**Six-axis heavy payload arm: product brief**

**Who needs it**
- Integrators who build handling cells for foundries, press shops and pallet lines, and who order arms from a catalogue.
- They move heavy loads between stations set widely round one floor position. Shorter arms need a second robot or a travelling base.

**What it must do**
- Carry 130 kg at the tool flange.
- Reach 3200 mm, measured level from the base's upright axis to the wrist centre.
- Serve stations all round the base, with no blind sector.
- Roll the wrist at least ±180°, bend it ±110° and turn the tool ±300°.
- Turn the three main axes at 85°/s or more, and the three wrist axes at 130°/s or more.
- Return to a taught point within ±0.1 mm.
- Weigh no more than 1,300 kg, so that a common fork-lift can place it.

**Safety and service**
- Hold the load in any pose when power fails.
- Let a trapped person be freed with the drives off.
- Have mechanical limits on the three main axes (ISO 10218-1).
- Let a fitter restore each axis's zero on site, without a measuring machine.

**What it meets**
- Tool: ISO 9409-1-125-6-M10.
- Floor: our standard foundation, eight M20 bolts at 600 x 500 and 470 x 524 mm.
- Our existing drive cabinet: 400 V three-phase, with one 24B power and one 16B signal connector.

**Where it works**
- Indoors, in dust and oil mist, over several shifts.

**Business**
- 300 a year.
- A middle-priced product: cost matters, but uptime sells it.
- We are machine builders with heavy machining and our own assembly. Tooling must pay back at this volume, and long pieces compete for one gantry mill.

---

## What 130 kg does at 3.2 m

The load weighs 130 × 9.81 = 1,275 N. With the forearm level, it hangs 2.0 m from the elbow and up to 3.2 m from the shoulder. The arm's own weight more than doubles the shoulder's moment: I estimate 9.9 kN m in all. The shoulder therefore decides the layout, and every kilogram beyond the elbow is paid for there.

The shoulder stops at 80°, so the links reach 260 + 1150 sin 80° + √(1793² + 230²) = 3200 mm level. From the wrist centre, the tool face is another 225 mm.

## Five choices that shape the arm

| Question | Chosen | Rejected, and why |
|---|---|---|
| Help for the shoulder | Nitrogen spring, 31 to 40 kN, 17 kg | Counterweight at 0.6 m: 5,500 / (9.81 × 0.6) = 934 kg. Steel coil of the same rate stores about 10 kJ, so about 50 kg of wire at 700 MPa. Bare drive: 9.9 kN m against 7.0 rated |
| Motors of axes 5 and 6 | In the wrist | Behind the elbow they save 7.4 × 9.81 × (1.51 + 1.75) = 237 N m, 5 % of the elbow's rating, but need nested shafts and bevel gears, with their play |
| Cables at axes 1 and 4 | Through hollow reducers | Outside, they wrap round the joint over 360° and 400° of travel |
| Stop of axis 1 | Pawl that tips over | A fixed lug 58 wide and a striker 64 wide, at a radius of 261, cost 122 / 261 rad = 27°: a blind sector |
| Forearm tube | Aluminium | The barrel, about 6,000 mm² × 955 mm, weighs 15 kg, or 41 kg in iron: 210 N m more at the elbow |

## The shoulder and its spring

The spring lies between a fork on the turret and a pin 143 mm ahead of axis 2. Upright, its line passes close to the axis; leaning either way shortens it, and it pushes the arm back up. At 80° forward its lever is 138 mm, so it gives 40 × 0.138 = 5.5 kN m. The worst pose for the drive is fully back, where an estimated 5.7 kN m remains.

The price is tilt. The spring acts about 184 mm from the middle of reducer 2's bearings: 40 × 0.184 = 7.4 kN m. Peak torque on axis 1 brings that to an estimated 14.3, of 15 rated.

## Torque, axis by axis

Continuous torque is motor × ratio × 0.8, capped by the reducer. Peak is 2.5 times that.

| Axis | Load to hold | Rated, N m | Speed |
|---|---|---|---|
| 1 turn | inertia only | 3,136 | 122°/s |
| 2 shoulder | 5.7 kN m after the spring (estimate) | 7,000 | 98°/s |
| 3 elbow | 3.9 kN m (estimate) | 4,452 | 113°/s |
| 4 roll | 1,275 × 0.225 = 287 N m plus the wrist's own weight, bent square | 836 | 165°/s |
| 5 bend | 287 N m plus the wrist itself | 774 | 148°/s |
| 6 tool | load off the tool axis | 388 | 296°/s |

Axis 6 holds the load with its centre 388 / 1,275 = 0.30 m off axis. Axis 5 limits how far a load may stand beyond the flange: (774 − 287) / 1,275 = 0.38 m, less what the wrist's own weight takes.

Cycloidal reducers suit all six joints: they have little play, and their main bearings carry the tilt, so no link needs a second bearing. Axes 2, 3 and 6 take their motors in line. Axes 1 and 4 have a spur stage, whose wheel turns round the cable passage and whose motor stands beside it. Axis 5 has a toothed belt, 32:40, which lets its motor lie across the housing behind the joint.

Both gears on axis 1 are thinned 0.04 mm. At the wrist that is 0.08 / 128.75 / 35.61 × 3200 = 0.06 mm.

## A wrist on one cheek

Motor 6 swings with the wrist body and goes in from the left, so the housing has one cheek, on the right. A closed cell with 14 mm top and bottom walls carries bending and twist from the reducer back to the box round motor 5. A fork would be stiffer, but would enclose that motor and its cables.

## Iron for the heavy links, aluminium along the forearm

At 300 a year I expect a casting pattern to pay, and a mould only for a small cover. Cast links give closed boxes, bosses and grease rooms in one piece, with only seats and holes machined.

| Pieces | Material | Process, and what it asks |
|---|---|---|
| Base, turret, lower arm, elbow housing, wrist body | ductile iron | sand cast; draft, 3 mm stock on seats |
| Forearm tube, wrist housing, belt cover | aluminium A356 | sand cast, milled; washers under the tube's screws |
| Forearm adapter; tool flange | C45; 42CrMo4 | turned, then milled |
| Pinions; wheels | 16MnCr5; 42CrMo4 | hobbed; pinions carburised |
| Cable tubes | C45 | turned from tube |
| Balancer pins | 16MnCr5 | turned, carburised, ground for needles |
| Stop pawl, zero pointer | S355 | plasma-cut, reamed |
| Harness brackets and clamps | S355 | laser-cut, one bend |
| Connector panel, base cover, button guard, bearing retainer, motor plate | S235 | laser-cut, zinc plated; the guard is printed with a warning |
| Harness duct | PA6-GF30 | injection moulded |
| Panel gasket | NBR | cut from sheet |
| Two boards | FR4 | etched |

The lower arm is too long for our machining centre and the forearm tube for our lathe, so both go on the gantry: 600 pieces a year, whose hours there are still to be worked out.

## Stopping, and getting someone out

Axes 2 and 3 meet Ø50 polyurethane buffers 3° beyond their working limits. At the shoulder, peak torque presses with 17.5 / 0.231 = 76 kN.

On axis 1 the striker tips the pawl against one of two horns. The pawl is soft steel, meant to bend: I estimate 6.5 kJ absorbed in 55 mm, at 160 kN or less. Pawl and screw are then replaced.

Every motor has a spring-applied brake. At the shoulder it holds 72 × 183 = 13.2 kN m, more than the 9.9 there with the spring empty. A board in the base releases a brake only while its own button and an enabling button are both held. It takes 24 V from the cabinet, so a power cut alone would leave a person trapped. Every arm therefore comes with a battery of 24 V and 7 Ah, in a box beside the cabinet, which takes over the release supply ahead of the cabinet's key switch. Release draws 5.8 A at most, 5.7 of it for the six brakes, and a quarter of an hour takes 5.8 × 0.25 = 1.5 Ah; the rest allows for age and fast discharge. The battery is tested under load every six months.

A joint can fall when its brake lets go, so the guard round the buttons says to sling or prop the arm first. Cut close round them, it would have rims of only 6 mm; it reaches 20 mm lower, which leaves room for letters 5 mm high.

## Thirteen wires through the middle

Two cables for each motor and an earth wire rise through axis 1. They twist over 1020 mm of free length: 180 / 1.02 = 176° a metre, of 180 allowed. Rubber grommets hold the bundle at the turret and forearm tip. Outside, a sleeve passes the shoulder and elbow in open loops, and a raised bracket aims it into the elbow's loop.

Motors, reducers, gas spring, belt drive, bearings, seals, connectors and the release battery are bought. Lithium cells keep the encoders' turn counts.

## Building and servicing

1. The base stands on an open trestle, so that the turret can be bolted from inside it.
2. The lower arm follows with reducer 2, then motors 1 and 2.
3. The spring is pinned in empty, then charged. It is let down before a pin is drawn.
4. The elbow comes as a bench-built unit, then the adapter and forearm tube.
5. The wrist housing is also built on the bench; wrist body, motor 6 and tool flange follow.
6. Harness, connector panel and base cover go on last.

Each joint has a gauge-pin hole or notch for its zero. Cables behind the panel lie in a bow, so it can be drawn out to change the cells.

## Against the brief

Four things named below are not in the model: the battery box, which stands beside the cabinet, and three that are still to be worked out, the thicker wrist cheek, the release board's circuit and a longer free length of harness at axis 1.

| Target | Verdict |
|---|---|
| 130 kg | Missed as drawn: the drives' rated torque suffices (elbow 3.9 of 4.45 kN m, estimated), but the wrist's cheek has no margin. How thick it must be round its worst notch is still to be worked out; once strengthened, it needs a fatigue test |
| 3200 mm level reach | Met: at the shoulder's 80° limit it is 260 + 1150 sin 80° + 1808 = 3200. A forearm tube of 937 mm would reach that only with the lower arm level, and would miss by 18 mm at the limit; the tube's 955 mm cost the elbow 1,275 × 0.018 = 23 N m more from the load |
| No blind sector | Met, ±180° |
| Wrist travel | Met: ±200°, ±125°, ±360°, where ±180°, ±110°, ±300° are asked |
| Speeds | Met: slowest main axis 98°/s against 85, slowest wrist axis 148°/s against 130 |
| ±0.1 mm | To be tested; the first spur stage may use 0.06 |
| 1,300 kg | Met by estimate, about 1,150: reducers 291, motors 131, the rest mostly castings |
| Holding without power | Met: the brakes hold 13.2 kN m at the shoulder against 9.9, 72 × 159 = 11.4 at the elbow against 3.9, and 1.5, 1.6 and 0.8 on axes 4 to 6, at least 1.8 times the rated torque there |
| Freeing a person | Missed for now: the release board's circuit, with its fuse, enabling switch and relays, is still to be worked out in detail. Its supply outlasts a power cut by battery, which needs its regular checks. A joint can fall when its brake lets go, so the arm must first be slung or propped, as the button guard says |
| Limits on main axes | Fitted on all three; a stop at full speed and load is to be tested, and costs a buffer or the pawl. What the buffers and lugs of axes 2 and 3 must then absorb is to be worked out first |
| Zero on site | Met with gauge pins; accuracy to be tested |
| Tool, floor, cabinet | Tool met: six M10 on 125 mm. Floor met: eight holes for M20, at 600 × 500 and 470 × 524 mm. Cabinet: 400 V and the 24B and 16B connectors match, but its 24 V supply needs the battery box that comes with the arm. Whether it has the key switch, and 26 A (65 A peak) for motor 2, must still be checked |
| Dust and oil mist | To be tested; for several shifts, the life of reducers, belt and cables has yet to be worked out from a duty cycle |
| Middle price | Not costed; quotes must also show that the tooling pays back |

The gravest weak spot: the wrist cheek's worst notch sees about ±59 MPa in the hardest starts, by estimate, and the alloy endures 55 to 60. A crack there could drop the load, so before the arm goes on sale the cheek must be thickened round that notch until its stress lies clearly below 55 MPa, at some cost in weight on the elbow. It then needs a fatigue test.

Other weak spots:
- Reducer 2's tilt, 14.3 of 15 kN m, is too close for an estimate. It must be worked out from the finished masses, brake stops included; if it passes the ratings, the joint needs a larger reducer.
- The twist on axis 1 reaches 180° a metre if the harness is clipped 20 mm short, so its free length must grow before the arm goes on sale.
- In a brake stop, reducer 4 sees an estimated 7.8 kN m of tilt: more than its rated 7.06, but within the 14.1 that it bears in a stop.
- The shoulder's cable loop tightens to about 125 mm, eight diameters of its thickest cable. Whether that cable bears this in constant motion must be asked of its maker; if not, the loop has to be longer.
- Only the controller limits the wrist axes; the brief asks for mechanical limits on the main three.

design.py (build123d, millimetres) builds the pieces and their assembly, and ends with product, the parts list, where each made piece names the folder of its shop programs. Its other words: bodies: what moves as one, the first standing still; joins: how the copies of a body hold; joints: a tree, each at 0 in the pose drawn; stops: copies that meet at the end of a range; loops: pins that close a linkage; couples: gears, screws, belts and cables; followers: pushed along until they touch; cables: drawn only; order: each copy with the way it comes from, and how far; show: about six seconds of the product at work; stands: false if it is held, hung or bolted down; mounted: what a wall, door or bench holds; pushed: stays until it is moved on; carries: the load of its use; yearly: how many are made in a year; spec: the ratings, loads, sizes and flows of such a product; drives: what moves each axis; tools: tool points with their payload. Part 1 of 5:

FILE: design.py
"""A floor-mounted six-axis arm for 130 kg, with a reach of 3200 mm.

Each link has a frame of its own: x forward, y to the robot's left, z up when the lower arm stands upright
and the forearm is level. The lower arm's casting lies along its x, with y forward and z along the joint axes.
"""

import math
from functools import cache
from typing import NamedTuple

from build123d import *


# ---------------------------------------------------------------- axes
SHOULDER_OUT = 260  # axis 1 to axis 2
SHOULDER_UP = 670  # floor to axis 2
ARM_LENGTH = 1150  # axis 2 to axis 3
ELBOW_OFFSET = 230  # axis 3 to axis 4
FOREARM_LENGTH = 1793  # axis 3 to the wrist centre, along axis 4
FLANGE_OUT = 225  # wrist centre to the tool face
POSE = {1: -144, 2: -50, 3: 19, 4: 0, 5: 31, 6: 0}
LIMITS = {1: (-180, 180), 2: (-60, 80), 3: (-95, 80), 4: (-200, 200), 5: (-125, 125), 6: (-360, 360)}
PAYLOAD = 130  # kg

UP, DOWN, FRONT, REAR, LEFT, RIGHT = (0, 0, 1), (0, 0, -1), (1, 0, 0), (-1, 0, 0), (0, 1, 0), (0, -1, 0)

# ---------------------------------------------------------------- shop sizes
STOCK = 3  # left on a casting's faces for machining
DRAFT = 2  # degrees
BLEND, SMALL_BLEND = 8, 3  # where a casting's bodies meet
CUTTER_R = 9.5  # what the end mill leaves in a pad's corners
LEAD = 0.8  # lead-in chamfer of seats and spigots
SLIP = 0.04  # comes off a spigot or shaft that slides into its seat
PILOT_SLIP = 0.1  # and off the large pilots, H7/g6
TIGHT = 0.03  # comes off the bore for a bearing's outer ring (N7) or for a dowel
CUP_PRESS = 0.048  # and off the bore for a needle bearing's drawn cup
GAP = 0.1  # running gap inside a bought unit
DOWEL, WRIST_DOWEL = (10, 20), (6, 16)  # one clocks each reducer's case, and one its carrier
DIAMOND_LAND, DIAMOND_FLANK = 0.2, 30  # a dowel beside a pilot or a round dowel has a diamond head: its lands, as a share of the diameter; degrees
# At its zero, a gauge pin slides through one link of a joint into the other. On axes 1, 2 and 4 it points at the axis and enters a notch, which leaves it free along the axis;
# on the others it lies along the axis, and its tip is relieved to a diamond. All of these holes and notches are cut from the links' finished seats and dowels.
ZERO_PIN, ZERO_DEPTH, ZERO_SPARE = 8, 12, 8  # across; how deep it enters; from its middle to a notch's floor


class Thread(NamedTuple):
    pitch: float
    drill: float
    clear: float
    head: float  # ISO 4762
    key: float
    sink: float  # counterbore


THREADS = {
    3: Thread(0.5, 2.5, 3.4, 5.5, 2.5, 6.5), 4: Thread(0.7, 3.3, 4.5, 7, 3, 8), 5: Thread(0.8, 4.2, 5.5, 8.5, 4, 10),
    6: Thread(1, 5, 6.6, 10, 5, 11), 8: Thread(1.25, 6.8, 9, 13, 6, 15), 10: Thread(1.5, 8.5, 11, 16, 8, 18),
    12: Thread(1.75, 10.2, 13.5, 18, 10, 20), 16: Thread(2, 14, 17.5, 24, 14, 26), 20: Thread(2.5, 17.5, 22, 30, 17, 33),
}


class Screw(NamedTuple):
    m: int
    length: int
    grip: float  # what it clamps

    @property
    def tapped(self):
        """Depth of the thread that takes it."""
        return math.ceil(self.length - self.grip + 2 * THREADS[self.m].pitch)


class Race(NamedTuple):
    """A bearing, seal or washer."""
    bore: float
    d: float
    width: float


class Key(NamedTuple):
    """Parallel key, DIN 6885 A."""
    width: float
    height: float
    length: float
    sunk: float  # in the shaft
    hub: float  # depth of the hub's keyway


# ---------------------------------------------------------------- servo motors
class Plug(NamedTuple):
    """An angled plug, and its socket on the motor."""
    thread: float
    pitch: float
    socket: float  # its height
    d: float
    height: float  # of the outlet, over the socket's top
    reach: float  # and to the side


M23, M40 = Plug(23, 1, 14, 27, 26, 34), Plug(40, 1.5, 18, 46, 38, 56)


class Motor(NamedTuple):
    name: str
    torque: float  # rated, N m
    rpm: int  # top speed
    square: float
    pilot: float
    circle: float
    flange: float
    screw: Screw
    shaft: float
    shaft_length: float
    centre: int  # tapped hole in the shaft's end
    key: Key
    frame: float  # lengths, one behind the other
    brake: float
    cap: float
    cap_d: float
    bearing: Race
    o_ring: float
    grooved: bool = False  # the O-ring lies in its own flange
    power: Plug = M23  # the encoder's plug is always an M23


LARGE = Motor("AC servo motor 400 V 5.5 kW 35 N m, 180 flange, with shaft seal, 24 V brake of 72 N m and absolute encoder", 35, 3000, 180, 114.3, 200, 20,
              Screw(12, 35, 20), 35, 79, 12, Key(10, 8, 50, 5, 3.3), 275, 85, 60, 120, Race(40, 80, 18), 125, power=M40)
STRONG = LARGE._replace(name="AC servo motor 400 V 7.5 kW 48 N m, 180 flange, with shaft seal, 24 V brake of 72 N m and absolute encoder", torque=48, frame=300, brake=75, cap=45)
MEDIUM = Motor("AC servo motor 400 V 2 kW 9.6 N m, 130 flange, with shaft seal, 24 V brake of 14 N m and absolute encoder", 9.6, 3000, 130, 110, 145, 14,
               Screw(8, 30, 14), 22, 58, 8, Key(6, 6, 32, 3.5, 2.8), 160, 50, 45, 96, Race(30, 62, 16), 117)
SMALL = Motor("AC servo motor 400 V 1.8 kW 6 N m, 110 flange, with shaft seal, 24 V brake of 10 N m and absolute encoder", 6, 4000, 110, 95, 130, 12,
              Screw(8, 25, 12), 19, 50, 6, Key(6, 6, 25, 3.5, 2.8), 140, 50, 40, 88, Race(25, 52, 15), 98, True)
PILOT_HEIGHT = 3  # of a motor's spigot
SHAFT_SHOULDER = 4  # flange face to the shaft's shoulder
MOTOR_WALL = 7
MOTOR_SEAL = 15  # the seal in the spigot keeps the reducer's grease out of the motor; it is so much larger than its journal
RIB_PITCH, RIB_WIDTH, RIB_DEPTH = 22, 9, 3  # flutes along a motor's frame
O_RING_CORD, GROOVE_WIDTH, GROOVE_DEPTH = 2.5, 3.175, 2  # under a motor's flange


# ---------------------------------------------------------------- two-stage cycloidal reducers
class Reducer(NamedTuple):
    """z runs from the carrier's output face toward the motor."""
    name: str
    ratio: float  # turns of the input in the case, for one of the joint
    rated: int  # N m
    d: float
    pilot: float
    length: float
    flange: tuple
    case_circle: float
    case_count: int
    case_screw: Screw
    nose: float  # the carrier's diameter
    nose_circle: float
    cluster: int  # screws between two spur gears
    spread: float  # degrees from one to the next
    nose_screw: Screw
    bore: float
    crank: float  # radius to the three crankshafts
    pinion: float  # of the input
    through: bool = False  # tapped case, and screws right through the carrier
    clock: float = 90  # angle of the dowel hole through the case's flange


REDUCERS = {
    1: Reducer("cycloidal reducer, hollow, size 320C, 35.61 to 1, 3136 N m, tilt 20580 N m", 35.61, 3136, 440, 380, 100, (32, 62), 412, 16, Screw(12, 50, 30),
               340, 290, 4, 15, Screw(16, 55, 30), 134, 114, 130),
    2: Reducer("cycloidal reducer, through-bolt, size 700N, 183 to 1, 7000 N m, tilt 15000 N m", 183, 7000, 395, 353, 150, (50, 84), 374, 24, Screw(12, 120, 98),
               315, 256, 5, 14, Screw(16, 150, 126), 70, 80, 40, True),
    3: Reducer("cycloidal reducer, size 500N, 159 to 1, 4900 N m, tilt 11000 N m", 159, 4900, 325, 284, 130, (45, 75), 304, 16, Screw(12, 50, 30),
               252, 204, 4, 16, Screw(16, 60, 36), 60, 66, 33),
    4: Reducer("cycloidal reducer, hollow, size 155C, 33.62 to 1, 1470 N m, tilt 7056 N m", 33.62, 1470, 293, 250, 88, (28, 54), 272, 12, Screw(12, 45, 26),
               222, 166, 4, 17, Screw(12, 35, 17), 80, 72, 76),
    5: Reducer("cycloidal reducer, size 80N, 129 to 1, 784 N m, tilt 2156 N m", 129, 784, 189, 159, 74, (24, 44), 174, 12, Screw(8, 35, 20),
               140, 108, 3, 21, Screw(10, 25, 11), 36, 36, 18),
    6: Reducer("cycloidal reducer, size 42N, 81 to 1, 412 N m, tilt 1660 N m", 81, 412, 159, 133, 65, (22, 40), 146, 12, Screw(6, 30, 18),
               118, 100, 3, 20, Screw(8, 30, 16), 36, 30, 17, clock=180),
}
# Tilt at rated load. Reducer 2: 7.4 kN m from the balancer, 14.3 with the peak torque of axis 1 on top.
# Reducer 4: 3.2 kN m with the forearm level, 5.6 while axis 3 comes up to speed in 0.5 s, and 7.8 in a stop on the brake, of which it bears 14.1.
MOTORS = {1: LARGE, 2: STRONG, 3: LARGE, 4: MEDIUM, 5: SMALL, 6: SMALL}
NOSE_SEAT, NOSE_FREE = 6, 8  # a carrier's nose sits so deep in its link, and stands so far out of the case
SEAL_BAND, BEARING_BANDS, DISC_BANDS = (0.13, 0.19), ((0.20, 0.36), (0.76, 0.92)), ((0.40, 0.55), (0.57, 0.72))  # shares of the length
SPUR_BAND, ECCENTRIC = 0.14, 1.5
LIP_BITE = 0.15  # share of its height by which the main seal's lip is spread
PILOT_ROOM, PILOT_SEAL = 2, 8  # behind a reducer's case; from its flange to the O-ring on its pilot
EFFICIENCY, OVERLOAD = 0.8, 2.5
MOTOR_BACK = {2: 182, 3: 162, 6: 121}  # output face to the flange of a motor in line
DRAW_SCREWS = {2: Screw(12, 60, 40), 3: Screw(12, 60, 40), 6: Screw(6, 60, 46)}  # hold an input gear on its shaft
PORT, PORT_PITCH, PORT_LENGTH = 10, 1, 8  # grease plugs DIN 906 M10 x 1


# ---------------------------------------------------------------- spur stages ahead of the hollow reducers
class Stage(NamedTuple):
    module: float
    pinion: int
    wheel: int
    width: float  # of the wheel's teeth
    lift: float  # reducer's back to the wheel
    hub: float  # of the pinion
    flange: float  # of the reducer's input sleeve
    circle: float
    screw: Screw
    sleeve_bore: float
    bearing: Race
    seal: Race
    tube_bore: float
    press: float  # stays on the tube's end
    washer: Race
    end_screw: Screw

    @property
    def centres(self):
        return self.module * (self.pinion + self.wheel) / 2


STAGES = {
    1: Stage(2.5, 25, 103, 25, 22, 52, 176, 152, Screw(8, 25, 12), 110, Race(120, 150, 16), Race(100, 120, 12), 88.9, 0.09, Race(13.5, 44, 4), Screw(12, 25, 5)),
    4: Stage(2, 25, 81, 20, 15, 38, 116, 98, Screw(6, 20, 9), 66, Race(75, 95, 10), Race(60, 80, 8), 50.8, 0.06, Race(9, 28, 3), Screw(8, 20, 4)),
}
WHEEL_SCREWS, WHEEL_SEAT, WHEEL_STEP, PINION_OVER = 6, 4, 2, 2  # count; depth of its seat; shoulder under the bearing; the pinion is so much wider each side
BACKLASH, PRESSURE_ANGLE, GEAR_CHAMFER = 0.04, 20, 0.5  # each gear is thinned so much: the mesh of axis 1 leaves 0.06 at the wrist
RING_RELIEF = (0.3, 1)  # behind a wheel's bearing only the outer ring rests: share of the section that is left as its shoulder; depth
TUBE_SEAT, TUBE_COLLAR, TUBE_OVER = 28, (4, 6), 10  # cable tubes: pressed length; collar (over the tube, long); beyond the seal

# ---------------------------------------------------------------- base
BASE_LENGTH, BASE_WIDTH, BASE_CORNER = 700, 590, 30
BASE_PLATE, FOOT_HEIGHT, FOOT = 42, 8, (136, 90)
BASE_TOP = 280  # the seat of reducer 1
BELL = [(36, 343, 282), (70, 324, 273), (118, 290, 257), (152, 262, 245), (192, 242, 236), (232, 231, 230), (BASE_TOP + NOSE_SEAT, 222, 222)]  # z, half length, half width
BELL_ROOM = [(-2 * STOCK, 292, 266), (36, 290, 262), (70, 285, 253), (118, 264, 237), (152, 240, 225), (192, 218, 214), (247, 206, 204)]
BOX_HALF, BOX_TOP, BOX_LENGTH, BOX_PASSAGE = 178, 184, 230, 170  # connector box, at the rear
PANEL_X, PANEL_Z = -315, 100  # floor and middle of its recess
PANEL, PANEL_T, PANEL_PLAY, PANEL_LEDGE, GASKET_T = (320, 136), 6.35, 2, 13, 2
PANEL_SCREW = Screw(5, 16, PANEL_T + GASKET_T)
FLOOR_HOLES, FLOOR_D, FLOOR_SINK = [(300, 250), (235, 262)], 24, 40  # in each corner, for M20
BASE_LUG, BASE_LUG_HOLE = (295, 70, 90, 100), 314  # on the bell's front: x, long, wide, z of its top; x of the M10 seat in it
JACK_HOLE = (176, 270)  # M10 levelling screws
SUMP, SUMP_T, SUMP_EDGE, SUMP_SCREWS = (612, 560), 1.9, 7, 12  # the cover under the base: long, wide; its screws stand so far in
SUMP_SCREW = Screw(5, 12, SUMP_T)


class Socket(NamedTuple):
    """A heavy-duty connector's bulkhead housing on the panel."""
    size: tuple
    cut: tuple
    holes: tuple
    at: tuple


class Card(NamedTuple):
    """A circuit board behind the panel."""
    size: tuple
    at: tuple
    posts: tuple  # x of each pair of standoffs


SOCKETS = [Socket((113, 43, 29), (82, 35), (103, 32), (-82, -27)), Socket((140, 43, 29), (112, 35), (130, 32), (70, -27))]  # signal, size 16B; power, size 24B
HARNESS_SCREW = Screw(4, 10, 4)
BATTERY_CARD, BRAKE_CARD = Card((106, 46), (-90, 28), (-49, 49)), Card((172, 46), (57, 28), (-82, -8, 82))
BOARD_T, BOARD_EDGE = 1.6, 4
STANDOFF, BOARD_SCREW = 12, Screw(3, 6, BOARD_T)
BUTTON_PITCH, BUTTON_HOLE, BUTTON_UP = 22, 9.5, 11  # a brake lets go only while its own button and the enabling one are both held
FIRST_BUTTON, ENABLE_BUTTON = -41, -71  # x on the board
BUTTON_GUARD, BUTTON_GUARD_T, BUTTON_WELL = (188, 48), 4.76, 16  # the buttons lie sunk in the wells of this plate
BUTTON_WARNING = 20  # it reaches so much lower, for the printed warning to sling or prop the arm first
BUTTON_GUARD_PITCH, BUTTON_GUARD_SCREW = 172, Screw(4, 10, BUTTON_GUARD_T)
CELLS, CELL_PEGS, CELL_PEG = [(-14, 9.5), (-14, -9.5)], [(2.75, 6), (49.23, -6)], 2.64  # plus poles of two AA holders, and their fixing holes
BATTERY_PLUG, BRAKE_PLUGS, SUPPLY_PLUG = (-40, 1.5), (3.75, -19), (-69, -17)  # pin 1 on the boards; the brakes' beside their buttons' x
BUTTON_CAP, BUTTON_STEM = (12.5, 10.2, 7.2, 1), (3.5, 1.4)  # head, sleeve, bore, skin; across, and its tip over the panel's back
BASE_BRACKET, BASE_EARTH = (120, 245), (-90, -45)  # under the roof: radius and angle of the harness bracket; x and y of the earth screw
BASE_DRAIN = (120, 150, 225.5, 264)  # grease leaves axis 1 through the rim: angle; radius of the hole down from the seat, and of the plug; z
EARTH_AT, EARTH_TAG, EARTH_WASHER, EARTH_SCREW = (-12, -27), 1, Race(5.3, 10, 0.6), Screw(5, 8, 1.6)

# ---------------------------------------------------------------- stop of axis 1: the turret's striker tips a pawl over against one of two horns, 3 degrees past either limit
# The striker meets the pawl's head 95 beyond the horn, and bends it over the horn's nose. That takes the 6.5 kJ of the loaded, stretched arm at full speed in 55 mm, at 160 kN at most.
# The striker bears 380 kN; the pawl's screw takes 115, and bears 175. Pawl and screw are renewed after such a blow.
PAWL_PIVOT, PAWL_SEAT = (233, 74), 56  # y and z of its spot face, and across
PAWL_LENGTH, PAWL_WIDTH, PAWL_T, PAWL_SWING = 200, 58, 25.4, 25  # from the pivot to the middle of its head; at the horn
PAWL_HEEL, PAWL_WAIST, PAWL_LAND, PAWL_NECK, PAWL_HEAD = 54, (44, 40), (88, 106), 38, (84, 28)  # across; x, across; x from and to; across; across, thick: so shaped, it yields all along
PAWL_WASHER, PAWL_PIN, PAWL_SCREW = Race(25.5, 44, 3), (25, 50, 36, 18), Screw(20, 27, 0)  # shoulder screw ISO 7379: shoulder and head, across and long
PAWL_SUNK = 20.5  # of that shoulder, in the base; the rest leaves room for the thickest plate
HORNS, HORN_FACE, HORN_TOP, HORN_NOSE = 240, 266, 172, 25  # over both; y; z; radius
HORN_FLOOR, HORN_BACKING, HORN_BOSS = 235.5, (213, [(50, 22), (100, 210)]), (56, 182)  # y of the V's floor at the pivot; the wall behind it: y, half of it (x, z); the boss behind the pivot: across, y
STRIKER = [(32, 234, 6), (32, 283, 12), (54, 315, 0), (54, 385, 0)]  # half of it: x, z, corner
STRIKER_Y, STRIKER_KNEE = (-284, -238), 312  # y of its faces; z from which it runs into the skirt
ZERO_1 = 274  # z of the gauge pin, through the striker into the base's rim
RANGE_SEATS = (274, range(45, 226, 15), 12, 18)  # under the skirt, for bolt-on strikers that shorten the range: radius, angles, thread, depth

# ---------------------------------------------------------------- turret
SKIRT_BOTTOM, DECK_UNDER, DECK_TOP = 310, 382, 412
SKIRT = [(290, SKIRT_BOTTOM), (289, 326), (275, 368), (275, DECK_UNDER + 4)]  # radius, z
SKIRT_FLAT = -255  # on the far side
SKIRT_WALL, SEAT_RING = 20, 228
DECK = [(376, -30, 40), (376, 165, 60), (130, 340, 60), (-222, 340, 12), (-284, 100, 200), (-284, -110, 200), (-120, SKIRT_FLAT, 200), (170, SKIRT_FLAT, 200)]  # x, y, corner
GEAR_CASE, GEAR_CASE_TOP, GEAR_ROOM, GEAR_BOSS = 165, 450, 146, 94  # radii and z
COLLAR = (58, 490)  # radius and top, round the grommet over the cable tube
TURRET_PORTS = [(122, 150), (122, 205)]  # radius and angle
TRANSPORT_HOLES = (312, 372)  # M10 through the deck, for the fork-lift brackets
APRON_ANGLE, APRON_BOTTOM, APRON_WIDTH = 60, 286, 23  # the skirt reaches lower under the deck's nose
RING_R, RING_Y = 200, (-22, 76)  # the shoulder's housing; the reducer's flange carries its outline on
PEDESTAL_BACK, PEDESTAL_FACE, CRADLE = 10, 130, 12  # y of both sides; the rim that its pockets leave round the reducer
PEDESTAL = [(60, DECK_UNDER + 10, 0), (372, DECK_UNDER + 10, 0), (408, 560, 0), (SHOULDER_OUT, SHOULDER_UP, 0), (90, 610, 0)]
PEDESTAL_POCKETS, POCKET_FLOOR = [(110, 222), (244, 345)], 45  # x from and to; y of the floor
GUSSETS, GUSSET_T = (20, 75, 130), 16  # y of the ribs under the deck's nose
PIVOT = (-283, 525)  # the balancer's rear pin
CHEEK = [(118, DECK_UNDER + 10, 0), (40, 520, 200), (-85, 628, 160), (-256, 628, 10), (-282, 578, 30), (-345, PIVOT[1], 46), (-282, 470, 30), (-226, DECK_UNDER + 10, 0)]
STRUT = [(100, DECK_UNDER + 10, 0), (100, 740, 0), (30, 740, 0), (20, 664, 70), (-70, 628, 200), *CHEEK[3:]]  # the fork's far side runs on to the shoulder, and sweeps up into its rear lug
STRUT_Y, CHEEK_Y = (105, 133), (314, 340)
STRUT_WINDOW = (5, 515, 130, 124, 50)  # x, z, long, high, corner
PIVOT_BOSS = 96
PIVOT_RIB = [(-174, DECK_UNDER + 10, 0), (-174, 440, 30), (PIVOT[0] + 14, PIVOT[1] + 26, 0), (PIVOT[0] - 22, PIVOT[1] - 16, 0), (-238, DECK_UNDER + 10, 0)]
PIVOT_RIB_Y = (174, 202)  # it props the far boss from the deck, and keeps the pin square to the eye's needles
STRUT_PAD = (-200, 70, 9)  # on the far cheek: x, long, high
HARNESS_HOLE = (-95, 452, 72, 56)  # through the near cheek: x, z, long, high
DUCT, DUCT_SCREW = (108, 88, 62), Screw(5, 16, 4)  # the black outlet on the near cheek: long, high, deep
DUCT_X, DUCT_WALL, DUCT_EDGE = -84, 3.5, 9
DUCT_WELL, DUCT_POST = (9, 10.4), 7.5  # for a screw's head, at its floor and mouth; the radius of the post round it
RING_BOSSES = [(60, 50, 212), (15, 28, 203)]  # for the shoulder's grease plugs, midway between two case screws: angle, across, radius of the top
CHEEK_CLIP_X = -14  # the clip that holds the sleeve's end
# A buffer bears the loaded arm's weight (20 kN) and its drive's peak torque (76 kN), at which the lugs carry under 100 MPa; after a harder blow it is renewed.
BUFFER, BUFFER_STUD = (50, 30), (10, 20)  # polyurethane: across, high; thread, length
STOP_LUG, STOP_SPARE = (56, 62), 3  # on the lower arm: radial, thick; degrees beyond the limits
BUFFER_LUG, BUFFER_LUG_TAIL, BUFFER_LUG_ROOT = (28, 45), 58, 28  # reaches so far past the buffer's middle, and behind it; degrees to where it runs into the ring; y of its far side
LUG_TOE, LUG_TOE_Y = [(-60, -12, 0), (-4, -12, 0), (-26, 12, 10), (-38, 20, 0), (-60, 20, 0)], (34, 90)  # runs the rear lug's face out into the ring: outward and ahead of the buffer's foot, corner
SHOULDER_STOP = (231, 118, 75)  # radius and y of the buffers; angle of the arm's lug from its front
ZERO_2 = 66  # y of the zero hole, through that lug into the ring

# ---------------------------------------------------------------- balancer
BALANCER_Y = 260
CRANK = (22, 143)  # the front pin on the lower arm: along it, ahead of it
BALANCER_FORCE = (31, 40)  # kN, upright and at full lean, where it takes 5.5 of the loaded shoulder's 9.9 kN m; the drive is left 5.7 at most in any pose
EYE_D, EYE_WIDTH, EYE_NECK, NEEDLES = 80, 50, 50, Race(40, 47, 20)
EYE_SEAL, EYE_WASHER, GREASE_GAP = Race(40, 47, 4), Race(40.2, 60, 2), 2  # at each side of an eye; between its two needle cups
VALVE = (76, 14, 12)  # the charging valve: x, across flats, high
CYLINDER = (62, 420, 80, 66)  # from, to, outside, bore
GUARD = (90, 350, 90, 83)  # the sleeve over the rod: from its eye, to, outside, bore
ROD_D, ROD_LENGTH, PISTON = 56, 345, 30
ROD_ROOM = (40, 110)  # the rod is hollow, which flattens the spring's rate: bore, from
PIN_FACE, PIN_HEAD, PIN_NECK, PIN_TIP = 338, (80, 6), 56, 22  # y under the head; head; through the outer cheek; in the inner one
PIN_CIRCLE, PIN_SCREW, EYE_PLAY = 69, Screw(6, 16, PIN_HEAD[1]), 0.2
PIN_EYE, PIN_SEAT = EYE_WIDTH / 2 + EYE_WASHER.width + EYE_PLAY, PIN_FACE - BALANCER_Y  # from the eye's middle to the pin's shoulder, and to its head
PIN_CORE_D = NEEDLES.bore - 2 * STOCK  # the cored hole for a pin's tip; it runs right through the turret's far boss
GREASE_WAY, NIPPLE = 3, (11, 3, 5.5)  # across the pin; nipple DIN 71412 A M10 x 1: across flats, hexagon, thread

# ---------------------------------------------------------------- lower arm
SHOULDER_FACE, ELBOW_FACE = 160, 185  # z of the two carriers
ARM_PARTING, ARM_WALL = 218, 20
EAR_R = 84  # round the balancer's pin
PIN_CORE = 57  # the pin's boss is cored so far from the eye's middle
ARM_ROWS = [  # x; rear, front; inner face, outer face
    (CRANK[0], CRANK[1] - EAR_R, CRANK[1] + EAR_R, 150, 343), (100, -40, 225, 150, 344), (200, -98, 210, 150, 345), (350, -124, 180, 152, 343), (550, -122, 124, 160, 337),
    (780, -160, 76, 170, 331), (920, -190, 76, 176, 326), (1030, -192, 100, 181, 319), (1110, -162, 120, 183, 311), (1170, -112, 112, 184, 302)]
ARM_CORNERS, ARM_DRAFT, ARM_SECTIONS = (20, 30), 4, 21
HUB = [(0, 146), (184, 146), (185, 172), (178, 194), (160, 204), (0, 204)]  # radius, z
HEAD = [(0, 179), (148, 179), (152, ARM_PARTING), (138, 300), (130, 310), (0, 310)]
HEAD_RECESS, HEAD_FLOOR = 116, 240  # radius and z of the dish over the screws of axis 3
SLOT_Z, SLOT_ROUND = (204, 314), (40, 16)  # the balancer swings between hub and ear; radii along the slot's floor and roof
BULKHEAD, BULKHEAD_HAUNCH = 20, 14  # closes the arm's box behind the slot, and leads its torsion into the hub
SLOT = [(-260, -85, 0), (-4, 194, 46), (58, 194, 46), (330, -135, 0), (330, -260, 0), (-260, -260, 0)]
HOOD_MOUTH = [(-260, 135), (40, 180), (40, 0), (-260, -100)]
EAR_BACK = [(CRANK[0], CRANK[1] - EAR_R + 2, 0), (200, 6, 30), (240, -72, 40), (329, -136, 0), (329, -260, 0), (CRANK[0], -260, 0)]
ARM_WINDOWS, ARM_WINDOW = [(480, 10), (800, -42)], (150, 90)  # in the inner face
NOSE_HOLE = (168, 250, 56)  # in the front face: x, z, diameter
ARM_PAD = (227, 84, 48, 349)  # raised on the ear: x, y, square, z of its top
LUG_BACKING = (130, 90, 16)  # thickens the wall behind each stop lug: long, wide, by so much
CLAMPS, CLAMP_Y, CLAMP_PITCH = [(345, 346), (880, 331)], -12, 70  # x and z of the harness pads; y and spacing of their screws
CLAMP_PLATE, CLAMP_LIP, CLAMP_SCREW = (110, 50, 26), 26, Screw(8, 20, 7.04)
SLEEVE_LEG, SLEEVE_RISE = 120, 50  # the upper clamp's leg; degrees at which its clips aim the sleeve away from the arm, into the elbow's loop
SLEEVE_CLIP_AT, SLEEVE_CLIP_PITCH = (42, 84), 28  # the first clip's screw on that leg: toward the shoulder, high; from there to the second
ARM_PORT_CIRCLE = 110  # a fill plug and a drain plug for each reducer
ELBOW_STOP = (201, 144)  # radius and y of the buffers

# ---------------------------------------------------------------- harness
class Grommet(NamedTuple):
    """Split rubber, which is pressed into a bored seat and grips each cable."""
    hole: float
    length: float  # of that seat
    flange: float
    cables: list  # diameter, place
    barb: float = 0  # across the lip that hooks behind the wall
    key: float = 0  # width of the keyway in which its rib takes the harness's twist


SLEEVE_D, BUNDLE_D, CLIP_BAND, CLIP_T, CLIP_REACH = 54, 39, 20, 2, 42
BUNDLE = {  # each axis's power cable and encoder cable, and the earth wire: diameter, and place in the clip under axis 1
    1: [(15, (-6, -10.5)), (7, (-15.5, -5))], 2: [(15, (10, -7)), (7, (3.5, -16))], 3: [(15, (-7, 10)), (7, (-10, -0.5))],
    4: [(10, (14, 4.5)), (7, (-2.5, 0))], 5: [(9, (4, 4.5)), (7, (-16, 3.5))], 6: [(9, (9, 12.5)), (7, (2, 16.5))], "earth": [(4, (2.5, 11))]}
FAN = 1.6  # the bundle is spread so much in the turret's grommet
GROMMET_OVER, GROMMET_LIP, GROMMET_BARB, GROMMET_KEY = 2, 4, 5, 6  # a grommet's oversize; thickness of its flange, and of the lip behind the wall; height of its rib
TURRET_GROMMET = Grommet(80, 12, 96, [(d, (FAN * u, FAN * v)) for cables in BUNDLE.values() for d, (u, v) in cables], 88, 12)
SHEET_T, BEND_R = 3.04, 6
BOND_SCREW = Screw(5, 12, EARTH_SCREW.grip)  # earths the base and the lower arm

# ---------------------------------------------------------------- elbow housing
BARREL = [(0, 0), (140, 0), (168, 25), (170, 87), (0, 87)]  # round reducer 3: radius, height over the motor's seat
ROLL_FACE = 323  # x of reducer 4's carrier
ROLL_CASE = [(0, 54), (149, 54), (149, 86), (139, 98), (131, 158), (121, 203), (103, 203), (103, 151), (0, 151)]  # radius, depth behind that face
ROLL_ROOM, MOTOR_CLEAR = 90, 8
ROLL_BOSSES = [(UP, 38, 162), (LEFT, 26, 142)]  # for the grease plugs of axis 4: way, across, radius of the top
ZERO_EAR = (30, 84)  # under the barrel, for the zero hole into the lower arm's lug: across, y of its far side
SIDE_WALL = [(262, 110, 20), (262, 250, 0), (120, 272, 0), (50, 272, 40), (-50, 240, 60), (-158, 40, 0), (0, 0, 0), (140, -84, 0)]
SIDE_Y = (80, 108)
FRONT_WEB = [(-70, 120, 150, 40), (40, 198, 228, -40), (150, 238, 266, -108)]  # z; x from and to; y of its free edge
WEB_WINDOW = (40, 32, 44, 70)  # y, z, wide, high
USER_BOSSES, USER_BOSS = [(100, 178), (45, 200)], (34, 122)  # M10 seats for dress packs: x, z; across, y of their faces
BRACKET_AT, BRACKET, BRACKET_SCREW = (88, 112, 245), (60, 24, 92), Screw(8, 16, SHEET_T)  # harness bracket: x, y, z of its screws; wide, up to the bend, reach
BRACKET_PITCH = 32
FLAG_FACE, FLAG_T = ROLL_FACE - REDUCERS[4].flange[1], 38.1  # the zero pointer under axis 4 stands on a lug in the plane of the reducer's seat: x of that; its width
FLAG_ARM, FLAG_LIP = (62, 78), (401, 417, 54)  # z from and to; x from and to, z
FLAG_FOOT, FLAG_NOSE, FLAG_CORNER = (18, 34), (28, 101), 3  # thick, z of its end; the nose that guides the gauge pin up to the adapter: long, z of its top
FLAG_SCREW, FLAG_SCREWS, FLAG_DOWELS, FLAG_LUG = Screw(8, 30, 16), (20, 44), (24, 69), (42, 56, 55)  # apart, and z, of both pairs; the lug: wide, high, long
ZERO_4 = 328  # x of the gauge pin

# ---------------------------------------------------------------- forearm
ADAPTER_D, ADAPTER_T = 252, 30
TUBE_FROM, TUBE_TO = ROLL_FACE + ADAPTER_T, 1308
TUBE = [(126, TUBE_FROM), (126, 380), (104, 414), (96, 474), (88, 800), (81, 1168), (84, 1233), (112, 1284), (112, TUBE_TO)]  # radius, x
TUBE_BORE = [(84, TUBE_FROM), (84, 474), (77, 800), (70, 1168), (70, TUBE_TO)]
ROOT_CIRCLE, TIP_CIRCLE, TUBE_SCREWS = 224, 196, 12
TUBE_FLANGE, TUBE_WASHER = 20, Race(10.5, 20, 2)  # a screw bears 12 kN at most, and is tightened to 21, at which its washer presses on the casting with 96 MPa
TUBE_POCKET, TUBE_FLARES = 24, (100, 72)  # the cast pockets for the screws: wide; long, at the root and at the tip
NOTCH = (9.525, 31)  # wide and long: its flank is a washer's seat, which is milled from outside
ROOT_SCREW, TIP_SCREW = (Screw(10, length, TUBE_FLANGE + TUBE_WASHER.width) for length in (40, 45))
TUBE_GROMMET = Grommet(150, 13, 166, [(9, (0, -52)), (7, (30, 48)), (9, (34, -22)), (7, (34, -6))])  # in the wrist housing's neck, for the cables of motors 5 and 6
GROMMET_RECESS = (170, 3.2)  # in which the tube's tip squeezes that grommet's flange by a fifth: across, deep
TUBE_BOSS = (1138, 36, 110)  # for a dress pack, underneath: x, across, height from the axis

# ---------------------------------------------------------------- wrist housing, from the wrist centre
NECK_FROM = TUBE_TO - FOREARM_LENGTH
NECK_FLANGE, NECK_BORE = (112, 24), 70
WRIST_ROWS = [(-468, -88, 88, 88, 84), (-430, -92, 94, 87, 62), (-385, -122, 99, 86, 30), (-330, -150, 100, 86, 20), (-207, -150, 100, 86, 18)]  # x; right, left; half height, corner
WRIST_WALL = 10
WINDOW, WINDOW_BOSS = (-346, 0, 88), (104, 88, 101)  # in the left wall: x, z, diameter; the boss round it: across, y from and to
ENTRY = Grommet(WINDOW[2], WINDOW_BOSS[2] - WINDOW_BOSS[1], 96, [(9, (-10, -33)), (7, (-10, -20))], 96)  # closes it round the cables of motor 6
BEND_FACE = -81  # y of reducer 5's carrier
CHEEK_INNER, COVER_FACE = -100, -182
CHEEK_R, CHEEK_HALF, CHEEK_REAR, CHEEK_CORNER, CHEEK_RIM = 104, 88, -374, 46, 12
WRIST_EDGE, CHEEK_ROOT = 10, 40  # radii: round the front of the box that holds motor 5
CELL_FROM, CELL_WALL, CELL_ROUND = -197, 14, 6  # the cheek is a closed cell between motor and reducer: x; its top and bottom; radius of its edges
CELL_CORE, CELL_VENT = (-151, 40), (-134, 32)  # the holes that hold its core: under the belt, x and across; toward motor 5, y and across
MOTOR_SEAT, MOTOR_OPENING = -160, (-354, -221, 58)  # y; x from and to, half height
PLATE, PLATE_T, PLATE_SLOTS, PLATE_SLIDE = (132, 144, 14), 9.53, (70, 130), 3  # motor plate: long, high, corner
PLATE_SCREW, PLATE_MOTOR_SCREW, PLATE_WASHER = Screw(6, 22, PLATE_T + 1.6), Screw(8, 20, SMALL.flange), Race(6.4, 12, 1.6)
BELT_PITCH, BELT_TEETH, BELT_WIDTH, PULLEY_TEETH = 5, 148, 20, (32, 40)  # HTD 5M
BELT_CENTRES = 279.93  # for that belt on those pulleys
BELT_Y, BELT_BACK, BELT_LAND, BELT_TOOTH = -199.5, 1.15, 0.57, [(0.9, 1.85), (1.5, 0)]
PULLEY_FACE, PULLEY_RIM, PULLEY_OVER, PULLEY_HUBS, PULLEY_GROOVE = 22, 1.5, 3.5, (34, 27), (3.25, 3.05, 2.16)
PULLEY_WASHER, PULLEY_SCREW = Race(6.6, 24, 2), Screw(6, 16, 4)
INPUT_BEARING, INPUT_SEAL = Race(20, 42, 16), Race(22, 32, 7)
RETAINER, RETAINER_CIRCLE, RETAINER_SCREW = (104, 32), 90, Screw(5, 12, SHEET_T)
COVER_HEIGHT, COVER_WALL, COVER_LIP, COVER_SCREW = 46, 5, 8, Screw(5, 20, 8)

# ---------------------------------------------------------------- wrist body and tool flange
TWIST_FACE = 196  # x of reducer 6's carrier
BODY_R, BODY_DISC, BODY_INNER = 80, 78, -60
BODY_ROOM, BODY_END = 56, 22  # radius inside; wall under the motor
BODY_EAR = 20  # round the zero hole of axis 5; there and in the tool flange, the gauge pin goes on into the case's dowel hole
TOOL_D, TOOL_CIRCLE, TOOL_RECESS, TOOL_DOWEL, TOOL_THREAD = 160, 125, (80, 8), (10, 12), (10, 16)  # ISO 9409-1-125-6-M10


# ================================================================ frames and patterns
def facing(origin, way, x=None):
    """A plane at origin that looks along way."""
    return Plane(origin, x_dir=x or (LEFT if way in (FRONT, REAR) else FRONT), z_dir=way)


def ahead(plane, z):
    return plane.offset(z)


def back(plane, z):
    """At z along the plane's axis, looking the other way."""
    return Plane(plane.offset(z).origin, x_dir=plane.x_dir, z_dir=-plane.z_dir)


def side(y):
    """A sketch plane at y with the link's x and z; it looks to the right."""
    return Plane.XZ.offset(-y)


def polar(r, angle):
    return r * math.cos(math.radians(angle)), r * math.sin(math.radians(angle))


def circle(d, count, start=None):
    return [polar(d / 2, (180 / count if start is None else start) + 360 * k / count) for k in range(count)]


def corners(long, wide, at=(0, 0)):
    return [(at[0] + i * long / 2, at[1] + j * wide / 2) for i, j in ((1, 1), (-1, 1), (-1, -1), (1, -1))]


def nose_spots(r):
    return [polar(r.nose_circle / 2, middle + (k - (r.cluster - 1) / 2) * r.spread) for middle in (60, 180, 300) for k in range(r.cluster)]


def case_spots(r):
    return circle(r.case_circle, r.case_count)


def dowel_of(r):
    return DOWEL if r.d > 200 else WRIST_DOWEL


def case_dowel(r):
    return polar(r.case_circle / 2, r.clock)


def nose_dowel(r):
    """Just inside one cluster of screws."""
    return 1.5 * r.nose_screw.m - r.nose_circle / 2, 0


def nose_relief(r):
    """Radius of the grease room that a link may leave in the middle of a carrier's seat."""
    return -nose_dowel(r)[0] - dowel_of(r)[0]


def wheel_z(axis):
    """Along a hollow reducer: the wheel's face, its bearing, the seal, and the motor's flange."""
    s, start = STAGES[axis], REDUCERS[axis].length + STAGES[axis].lift
    bearing = start + s.width + WHEEL_STEP
    return start, bearing, bearing + s.bearing.width + WHEEL_STEP, start - PINION_OVER + 1 + MOTORS[axis].shaft_length


BASE = Location()
TURRET = BASE * Rot(0, 0, POSE[1])
ARM = TURRET * Pos(SHOULDER_OUT, 0, SHOULDER_UP) * Rot(0, POSE[2], 0) * Location(facing((0, 0, 0), LEFT, UP))
ELBOW = TURRET * Pos(SHOULDER_OUT, 0, SHOULDER_UP) * Rot(0, POSE[2], 0) * Pos(0, 0, ARM_LENGTH) * Rot(0, POSE[3], 0)
FOREARM = ELBOW * Pos(0, 0, ELBOW_OFFSET) * Rot(POSE[4], 0, 0)
WRIST = FOREARM * Pos(FOREARM_LENGTH, 0, 0)
BODY = WRIST * Rot(0, POSE[5], 0)
TOOL = BODY * Rot(POSE[6], 0, 0)

# Each reducer's output face, in the link that holds its case and in the one that holds its carrier.
CASE_AT = {
    1: facing((0, 0, BASE_TOP), UP), 2: facing((SHOULDER_OUT, SHOULDER_FACE, SHOULDER_UP), RIGHT), 3: facing((0, ELBOW_FACE, 0), RIGHT),
    4: facing((ROLL_FACE, 0, ELBOW_OFFSET), REAR), 5: facing((0, BEND_FACE, 0), RIGHT, REAR), 6: facing((TWIST_FACE, 0, 0), REAR)}
CARRIER_AT = {
    1: CASE_AT[1], 2: facing((0, 0, SHOULDER_FACE), DOWN), 3: facing((ARM_LENGTH, 0, ELBOW_FACE), DOWN),
    4: facing((ROLL_FACE, 0, 0), REAR), 5: CASE_AT[5], 6: CASE_AT[6]}
CASE_LINK = {1: TURRET, 2: TURRET, 3: ELBOW, 4: ELBOW, 5: WRIST, 6: BODY}
CARRIER_LINK = {1: BASE, 2: ARM, 3: ARM, 4: FOREARM, 5: BODY, 6: TOOL}
# Each motor's flange, in the link that holds the reducer's case: z along its shaft, x toward its sockets.
MOTOR_AT = {
    1: facing((0, -STAGES[1].centres, BASE_TOP + wheel_z(1)[3]), DOWN),
    2: facing((SHOULDER_OUT, SHOULDER_FACE - MOTOR_BACK[2], SHOULDER_UP), LEFT, REAR),
    3: facing((0, ELBOW_FACE - MOTOR_BACK[3], 0), LEFT, UP),
    4: facing((ROLL_FACE - wheel_z(4)[3], -STAGES[4].centres, ELBOW_OFFSET), FRONT, RIGHT),
    5: facing((-BELT_CENTRES, MOTOR_SEAT, 0), RIGHT, REAR),
    6: facing((TWIST_FACE - MOTOR_BACK[6], 0, 0), FRONT, UP)}
CASE = {k: CASE_LINK[k] * Location(CASE_AT[k]) for k in REDUCERS}
CARRIER = {k: CARRIER_LINK[k] * Location(CARRIER_AT[k]) for k in REDUCERS}
MOTOR = {k: CASE_LINK[k] * Location(MOTOR_AT[k]) for k in MOTORS}
# A pinion's first tooth points at its wheel, which has a gap there.
ROTOR = {k: CASE_LINK[k] * Location(Plane(p.origin, x_dir=LEFT, z_dir=p.z_dir)) if k in STAGES else MOTOR[k] for k, p in MOTOR_AT.items()}
WHEEL = {k: CASE_LINK[k] * Location(Plane(CASE_AT[k].origin, x_dir=LEFT, z_dir=CASE_AT[k].z_dir)) for k in STAGES}

REAR_PIN = TURRET * Location(facing((PIVOT[0], BALANCER_Y, PIVOT[1]), LEFT, UP))
FRONT_PIN = ARM * Pos(*CRANK, BALANCER_Y)
BALANCER_LENGTH = (FRONT_PIN.position - REAR_PIN.position).length
BALANCER = Location(Plane(REAR_PIN.position, x_dir=FRONT_PIN.position - REAR_PIN.position, z_dir=Plane(REAR_PIN).z_dir))


# ================================================================ sketches and bodies
def rounded(points):
    """The lines and arcs round corners (u, v, radius): (start, middle, end) of each, with no middle on a line."""
    stops = []
    for before, (u, v, r), after in zip([points[-1], *points], points, [*points[1:], points[0]]):
        corner = Vector(u, v)
        a, b = (Vector(*before[:2]) - corner).normalized(), (Vector(*after[:2]) - corner).normalized()
        half = math.acos(a.dot(b)) / 2
        stops.append((corner + a * r / math.tan(half), corner + (a + b).normalized() * (r / math.sin(half) - r) if r else None, corner + b * r / math.tan(half)))
    edges = []
    for (start, middle, end), following in zip(stops, [*stops[1:], stops[0]]):
        edges += [(start, middle, end)] * (middle is not None) + [(end, None, following[0])]
    return edges


def outline(points, plane=Plane.XY):
    """A face with those corners, each (u, v) or (u, v, radius)."""
    edges = rounded([(*p, 0)[:3] for p in points])
    face = Face(Wire([Edge.make_line(a, b) if m is None else Edge.make_three_point_arc(a, m, b) for a, m, b in edges]))
    return plane * (face if face.normal_at().Z > 0 else -face)


def oblong(long, wide, corner, at=(0, 0)):
    return [(*p, corner) for p in corners(long, wide, at)]


def turned(profile, plane=Plane.XY):
    """A solid of revolution about the plane's z, from corners (radius, z) or (radius, z, fillet)."""
    return plane * Solid.revolve(outline(profile, Plane.XZ), 360, Axis.Z)


def rod(d, start, end, plane=Plane.XY, at=(0, 0)):
    return Solid.make_cylinder(d / 2, abs(end - start), Plane(plane.from_local_coords((*at, min(start, end))), plane.x_dir, plane.z_dir))


def ring(bore, d, start, end, plane=Plane.XY):
    return turned([(bore / 2, start), (d / 2, start), (d / 2, end), (bore / 2, end)], plane)


def slab(points, start, end, plane=Plane.XY, edge=0):
    """An outline from start to end along the plane's z, with its rims rounded by edge."""
    solid = Solid.extrude(outline(points, plane.offset(start)), plane.z_dir * (end - start))
    return solid.fillet(edge, [e for f in solid.faces().filter_by(plane) for e in f.edges()]) if edge else solid


def wall(points, y0, y1, edge=0):
    """An upright plate with a side outline (x, z), from y0 to y1."""
    return slab(points, -y1, -y0, Plane.XZ, edge)


def drafted(long, wide, corner, start, end, at=(0, 0), plane=Plane.XY, draft=DRAFT):
    """A block that narrows by the draft from start to end."""
    less = abs(end - start) * math.tan(math.radians(draft))
    return Solid.make_loft([outline(oblong(long - 2 * k, wide - 2 * k, corner, at), plane.offset(z)).outer_wire() for k, z in ((0, start), (less, end))], True)


def eased(rows, count):
    """Rows at even steps, on curves that pass through the given ones and never overshoot them."""
    rates = [[(v - u) / (b[0] - a[0]) for u, v in zip(a, b)] for a, b in zip(rows, rows[1:])]
    slopes = [rates[0], *([2 * p * q / (p + q) if p * q > 0 else 0 for p, q in zip(a, b)] for a, b in zip(rates, rates[1:])), rates[-1]]
    out = []
    for i in range(count):
        x = rows[0][0] + i * (rows[-1][0] - rows[0][0]) / (count - 1)
        k = min(sum(r[0] <= x for r in rows), len(rows) - 1) - 1
        h = rows[k + 1][0] - rows[k][0]
        t = (x - rows[k][0]) / h
        out.append([(1 + 2 * t) * (1 - t) ** 2 * a + t * (1 - t) ** 2 * h * p + t * t * (3 - 2 * t) * b + t * t * (t - 1) * h * q
                    for a, b, p, q in zip(rows[k], rows[k + 1], slopes[k], slopes[k + 1])])
    return out


def across(x):
    """A sketch plane at x with the link's y and z."""
    return Plane.YZ.offset(x)


def chamfered(profile, size=LEAD):
    """A turned profile whose marked corners (radius, z, True) are broken."""
    out = []
    for k, (r, z, *marked) in enumerate(profile):
        for other in (profile[k - 1], profile[k + 1]) if marked and 0 < k < len(profile) - 1 else ():
            way = (Vector(*other[:2]) - Vector(r, z)).normalized() * size
            out.append((round(r + way.X, 3), round(z + way.Y, 3)))
        out += [] if marked else [(r, z)]
    return out


def teeth(module, count):
    """The outline of an involute spur gear, with a tooth on +x."""
    pitch, angle = module * count / 2, math.radians(PRESSURE_ANGLE)
    base, tip, root = pitch * math.cos(angle), pitch + module, pitch - 1.25 * module

    def half(r):
        roll = math.acos(min(base / r, 1))
        return math.degrees((math.pi * module / 2 - BACKLASH) / (2 * pitch) + math.tan(angle) - angle - math.tan(roll) + roll)

    low = max(base, root)
    flank = [low, low + 0.4 * (tip - low), tip]
    edges = []
    for k in range(count):
        at = 360 * k / count
        rising, falling = ([Vector(polar(r, at + way * half(r))) for r in flank[::-way]] for way in (-1, 1))
        edges += [Edge.make_three_point_arc(*rising), Edge.make_line(rising[-1], falling[0]), Edge.make_three_point_arc(*falling)]
        gap = [Vector(polar(r, a)) for r, a in ((low, at + half(low)), (root, at + half(low)), (root, at + 360 / count - half(low)), (low, at + 360 / count - half(low)))]
        edges += [Edge.make_line(a, b) for a, b in zip(gap, gap[1:]) if (a - b).length > 1e-6]
    return Face(Wire(edges))


# ================================================================ machined features
class Seat(NamedTuple):
    """A round face or bore. Its floor lies on the plane, and it is open the way that this looks."""
    name: str
    at: Plane
    d: float
    height: float  # of the metal above the floor
    cast: float = 0  # the hole or hollow that the casting already has
    mouth: float = 0  # height of a fit's lead-in

    def cut(self):
        r, inner = self.d / 2, max(self.cast / 2 - 1, 0)
        rim = [(r, self.mouth - LEAD), (r + LEAD, self.mouth), (r + LEAD, self.mouth + 0.5), (r, self.mouth + 0.5)] if self.mouth else []
        return [turned([(inner, 0), (r, 0), *rim, (r, self.height + 1), (inner, self.height + 1)], self.at)]


class Pad(NamedTuple):
    """A flat face on the plane, milled over an oblong."""
    name: str
    at: Plane
    size: tuple
    height: float = STOCK
    spots: list = [(0, 0)]
    open: bool = False  # nothing stands beside it

    def cut(self):
        return [slab(oblong(*self.size, CUTTER_R, spot), 0, self.height + 1, self.at) for spot in self.spots]


class Notch(NamedTuple):
    """One end mill wide, along the y of the plane on which its floor lies."""
    name: str
    at: Plane
    height: float

    def cut(self):
        return [slab(oblong(*NOTCH, NOTCH[0] / 2 - 0.01), 0, self.height + 1, self.at)]

class ZeroNotch(NamedTuple):
    """In a rim, for the gauge pin's tip. Its floor lies on the plane, whose x points out of the rim."""
    name: str
    at: Plane
    height: float

    def cut(self):
        r = ZERO_PIN / 2
        return [slab([(-ZERO_DEPTH, r, r - 0.01), (-ZERO_DEPTH, -r, r - 0.01), (ZERO_PIN, -r), (ZERO_PIN, r)], 0, self.height + 1, self.at)]


class Groove(NamedTuple):
    """For an O-ring of that bore, sunk into the plane."""
    name: str
    at: Plane
    bore: float

    @property
    def middle(self):
        return self.bore + O_RING_CORD

    def cut(self):
        return [ring(self.middle - GROOVE_WIDTH, self.middle + GROOVE_WIDTH, -GROOVE_DEPTH, 1, self.at)]


class Holes(NamedTuple):
    """Holes with their mouths on the plane: "clear" (right through), "tap", "port" (a plug's thread in a through hole), "ream" or "bore"."""
    name: str
    at: Plane
    spots: list
    kind: str
    d: float
    depth: float
    sink: float = 0  # counterbore or spot face
    above: float = 0  # height of the metal that this takes away
    through: float = 0  # a tapped or reamed hole is drilled right through so much metal
    point: float = 140  # of the drill

    @property
    def pitch(self):
        return PORT_PITCH if self.kind == "port" else THREADS[self.d].pitch

    @property
    def drill(self):
        return {"clear": self.d, "ream": round(self.d - (0.2 if self.d < 13 else 0.5), 1), "bore": self.d - 0.5, "port": self.d - PORT_PITCH}.get(self.kind) or THREADS[self.d].drill

    @property
    def drilled(self):
        """Depth of the drill's full diameter."""
        return self.through or self.depth + {"tap": 2 * THREADS.get(self.d, THREADS[10]).pitch, "ream": 0.5}.get(self.kind, 0)

    def cut(self):
        r, core = self.d / 2, self.drill / 2
        if self.kind == "clear" or self.kind == "bore":
            profile = [(0, -self.depth - (self.kind == "clear")), (r, -self.depth - (self.kind == "clear"))]
        elif self.through and self.depth >= self.through:
            profile = [(0, -self.through - 1), (r, -self.through - 1)]
        else:
            end = self.drilled + bool(self.through)
            profile = [(0, -end - core / math.tan(math.radians(self.point / 2))), (core, -end), (core, -self.depth), (r, -self.depth)]
        profile += [(r, 0), (self.sink / 2, 0), (self.sink / 2, self.above + 1), (0, self.above + 1)] if self.sink > self.d else [(r, self.above + 1), (0, self.above + 1)]
        hole = turned(profile)
        return [Location(self.at) * Pos(*spot) * hole for spot in self.spots]


def tapped(name, at, spots, screw, through=0):
    return Holes(name, at, spots, "tap", screw.m, through or screw.tapped, through=through)


def cleared(name, at, spots, screw, above=0):
    """Clearance holes under the screws' heads; above: counterbored through so much metal."""
    return Holes(name, at, spots, "clear", THREADS[screw.m].clear, screw.grip + STOCK, THREADS[screw.m].sink * bool(above), above)


def port(name, at, spots, through):
    return Holes(name, at, spots, "port", PORT, PORT_LENGTH + 3 * PORT_PITCH, through=through)


def dowelled(name, at, spots, dowel):
    """Holes that half of each dowel is pressed into."""
    return Holes(name, at, spots, "ream", dowel[0] - TIGHT, dowel[1] / 2)


def zero_hole(at, through=0, d=ZERO_PIN):
    return Holes("Zero hole", at, [(0, 0)], "ream", d, through or ZERO_DEPTH, through=through)


def zero_notch(pin, up, out, face):
    """pin: where the gauge pin meets the rim; face: how far above that the rim ends."""
    return ZeroNotch("Zero notch", ahead(facing(pin, up, out), -ZERO_SPARE), ZERO_SPARE + face)


def machining(features):
    """What the cutters take away, feature by feature."""
    return [solid for feature in features for solid in feature.cut()]


def case_seat(axis, face, height=STOCK):
    """A housing's seat for a reducer's case: face, pilot bore, screw holes and dowel hole."""
    r, at = REDUCERS[axis], CASE_AT[axis]
    depth, seat = r.length - r.flange[1] - PILOT_ROOM, back(at, r.flange[1])
    screws = cleared("Case screws", ahead(at, r.flange[1] + r.case_screw.grip), case_spots(r), r.case_screw) if r.through else tapped("Case screws", seat, case_spots(r), r.case_screw)
    return [Seat(f"Face for reducer {axis}", seat, face, height, r.pilot - 2 * STOCK),
            Seat(f"Pilot of reducer {axis}", ahead(seat, -depth), r.pilot, depth, r.pilot - 2 * STOCK, depth), screws,
            dowelled("Case dowel", seat, [polar(r.case_circle / 2, -r.clock)], dowel_of(r))]


def nose_holes(r, at, above):
    screws = tapped("Carrier screws", at, nose_spots(r), r.nose_screw) if r.through else cleared("Carrier screws", back(at, -r.nose_screw.grip), nose_spots(r), r.nose_screw, above)
    return [screws, dowelled("Carrier dowel", at, [nose_dowel(r)], dowel_of(r))]


def nose_seat(axis, cast, above=0):
    """A link's seat for a reducer's carrier: recess, screw holes and dowel hole."""
    # a film of flange sealant closes this face round the screws, and is not drawn
    r, at = REDUCERS[axis], CARRIER_AT[axis]
    return [Seat(f"Seat of carrier {axis}", at, r.nose, NOSE_SEAT, cast, NOSE_SEAT), *nose_holes(r, at, above)]


def motor_pilot(axis, depth):
    m = MOTORS[axis]
    return Seat(f"Pilot of motor {axis}", back(MOTOR_AT[axis], depth), m.pilot, depth, m.pilot - 2 * STOCK, depth)


def motor_seat(axis, face, depth):
    """A housing's seat for a motor: face, pilot bore, O-ring groove, and blind screw holes that stay clear of the grease."""
    m, seat = MOTORS[axis], back(MOTOR_AT[axis], 0)
    flat = Pad(f"Face for motor {axis}", seat, face) if isinstance(face, tuple) else Seat(f"Face for motor {axis}", seat, face, STOCK, m.pilot - 2 * STOCK)
    return [flat, motor_pilot(axis, depth), Groove("O-ring groove", seat, m.o_ring), tapped("Motor screws", seat, circle(m.circle, 4), m.screw)]


def wheel_seats(axis):
    """Bores for the wheel's bearing, with a relief behind its inner ring, and for the seal on the cable tube."""
    s, (_, bearing, seal, _), (share, depth) = STAGES[axis], wheel_z(axis), RING_RELIEF
    cast, relief, long = s.seal.bore + 2 * STOCK, s.bearing.d - share * (s.bearing.d - s.bearing.bore), s.seal.width + WHEEL_STEP - depth
    return [Seat("Relief behind the inner ring", back(CASE_AT[axis], bearing + s.bearing.width + depth), relief, s.bearing.width + depth, cast),
            Seat("Wheel bearing seat", back(CASE_AT[axis], bearing + s.bearing.width), s.bearing.d - TIGHT, s.bearing.width, relief),
            Seat("Seal seat", back(CASE_AT[axis], seal + s.seal.width), s.seal.d, long, cast, long)]


def pin_seats(at, outer, inner):
    """A balancer pin's bores, in line through both cheeks; at lies in the eye's middle and looks outward; outer, inner: y of the near cheek's faces."""
    head, eye, cheek = ahead(at, PIN_SEAT), ahead(at, -PIN_EYE), PIN_FACE - inner + 2
    return [Seat("Face for the pin's head", head, PIN_HEAD[0] + 2, outer - PIN_FACE),
            Seat("Seat of the pin's neck", ahead(head, -cheek), PIN_NECK, cheek),
            Seat("Face for the thrust washer", eye, PIN_NECK - 1, STOCK + 1, PIN_CORE_D),
            Holes("Pin tip", eye, [(0, 0)], "bore", NEEDLES.bore, PIN_TIP + 2),
            tapped("Keeper screws", head, circle(PIN_CIRCLE, 2, 0), PIN_SCREW)]


def pin_land(at):
    """Stock on the far cheek's boss, where the thrust washer will bear."""
    return rod(PIN_NECK - 2, -PIN_EYE - 4, STOCK - PIN_EYE, at)


def stop_places(centre, y, radius, angles):
    """Planes on two lugs' faces, for buffers that meet a lug of the other link, which ends its travel at those angles."""
    places = []
    for angle, way in zip(angles, (1, -1)):
        out, along = Vector(*polar(1, angle)), Vector(*polar(way, angle + 90))
        spot = Vector(*centre) + out * radius - along * (STOP_LUG[1] / 2 + BUFFER[1])
        places.append(Plane((spot.X, y, spot.Y), x_dir=(out.X, 0, out.Y), z_dir=(along.X, 0, along.Y)))
    return places


def buffer_lug(place, centre, ring_r, start):
    """The horn behind a buffer. It grows out of a ring of that radius, from y = start."""
    (over, behind), foot = BUFFER_LUG, Vector(centre[0], place.origin.Y, centre[1])
    out, along = polar(ring_r - BLEND, BUFFER_LUG_TAIL)
    points = [(place.from_local_coords((x, 0, z)), r) for x, z, r in ((-2.5 * over, 0, 0), (over, 0, 6), (over, -behind, 24))] + [(foot + place.x_dir * out - place.z_dir * along, 0)]
    return wall([(p.X, p.Z, r) for p, r in points], start, place.origin.Y + over - 1, 3)


def radial(centre, y, r, angle):
    """A plane that looks outward from a level axis through centre (x, z)."""
    x, z = polar(1, angle)
    return facing((centre[0] + r * x, y, centre[1] + r * z), (x, 0, z), LEFT)


# ================================================================ base
def bell(rows):
    return Solid.make_loft([Wire([Edge.make_ellipse(a + 0.01, b, Plane.XY.offset(z))]) for z, a, b in eased(rows, 14)])


def quartered(spots):
    return [p for x, y in spots for p in corners(2 * x, 2 * y)]


PANEL_AT = facing((PANEL_X, 0, PANEL_Z), REAR, RIGHT)
PANEL_SPOTS = [(x * (PANEL[0] - PANEL_LEDGE) / 2, y * (PANEL[1] - PANEL_LEDGE) / 2) for x in (-1, -1 / 3, 1 / 3, 1) for y in (-1, 1)]
BASE_ROOF = BASE_TOP - REDUCERS[1].nose_screw.grip
BASE_BRACKET_AT = facing((*polar(*BASE_BRACKET), BELL_ROOM[-1][0]), DOWN, (*polar(1, BASE_BRACKET[1]), 0))
BASE_EARTH_AT = facing((*BASE_EARTH, BELL_ROOM[-1][0]), DOWN, FRONT)
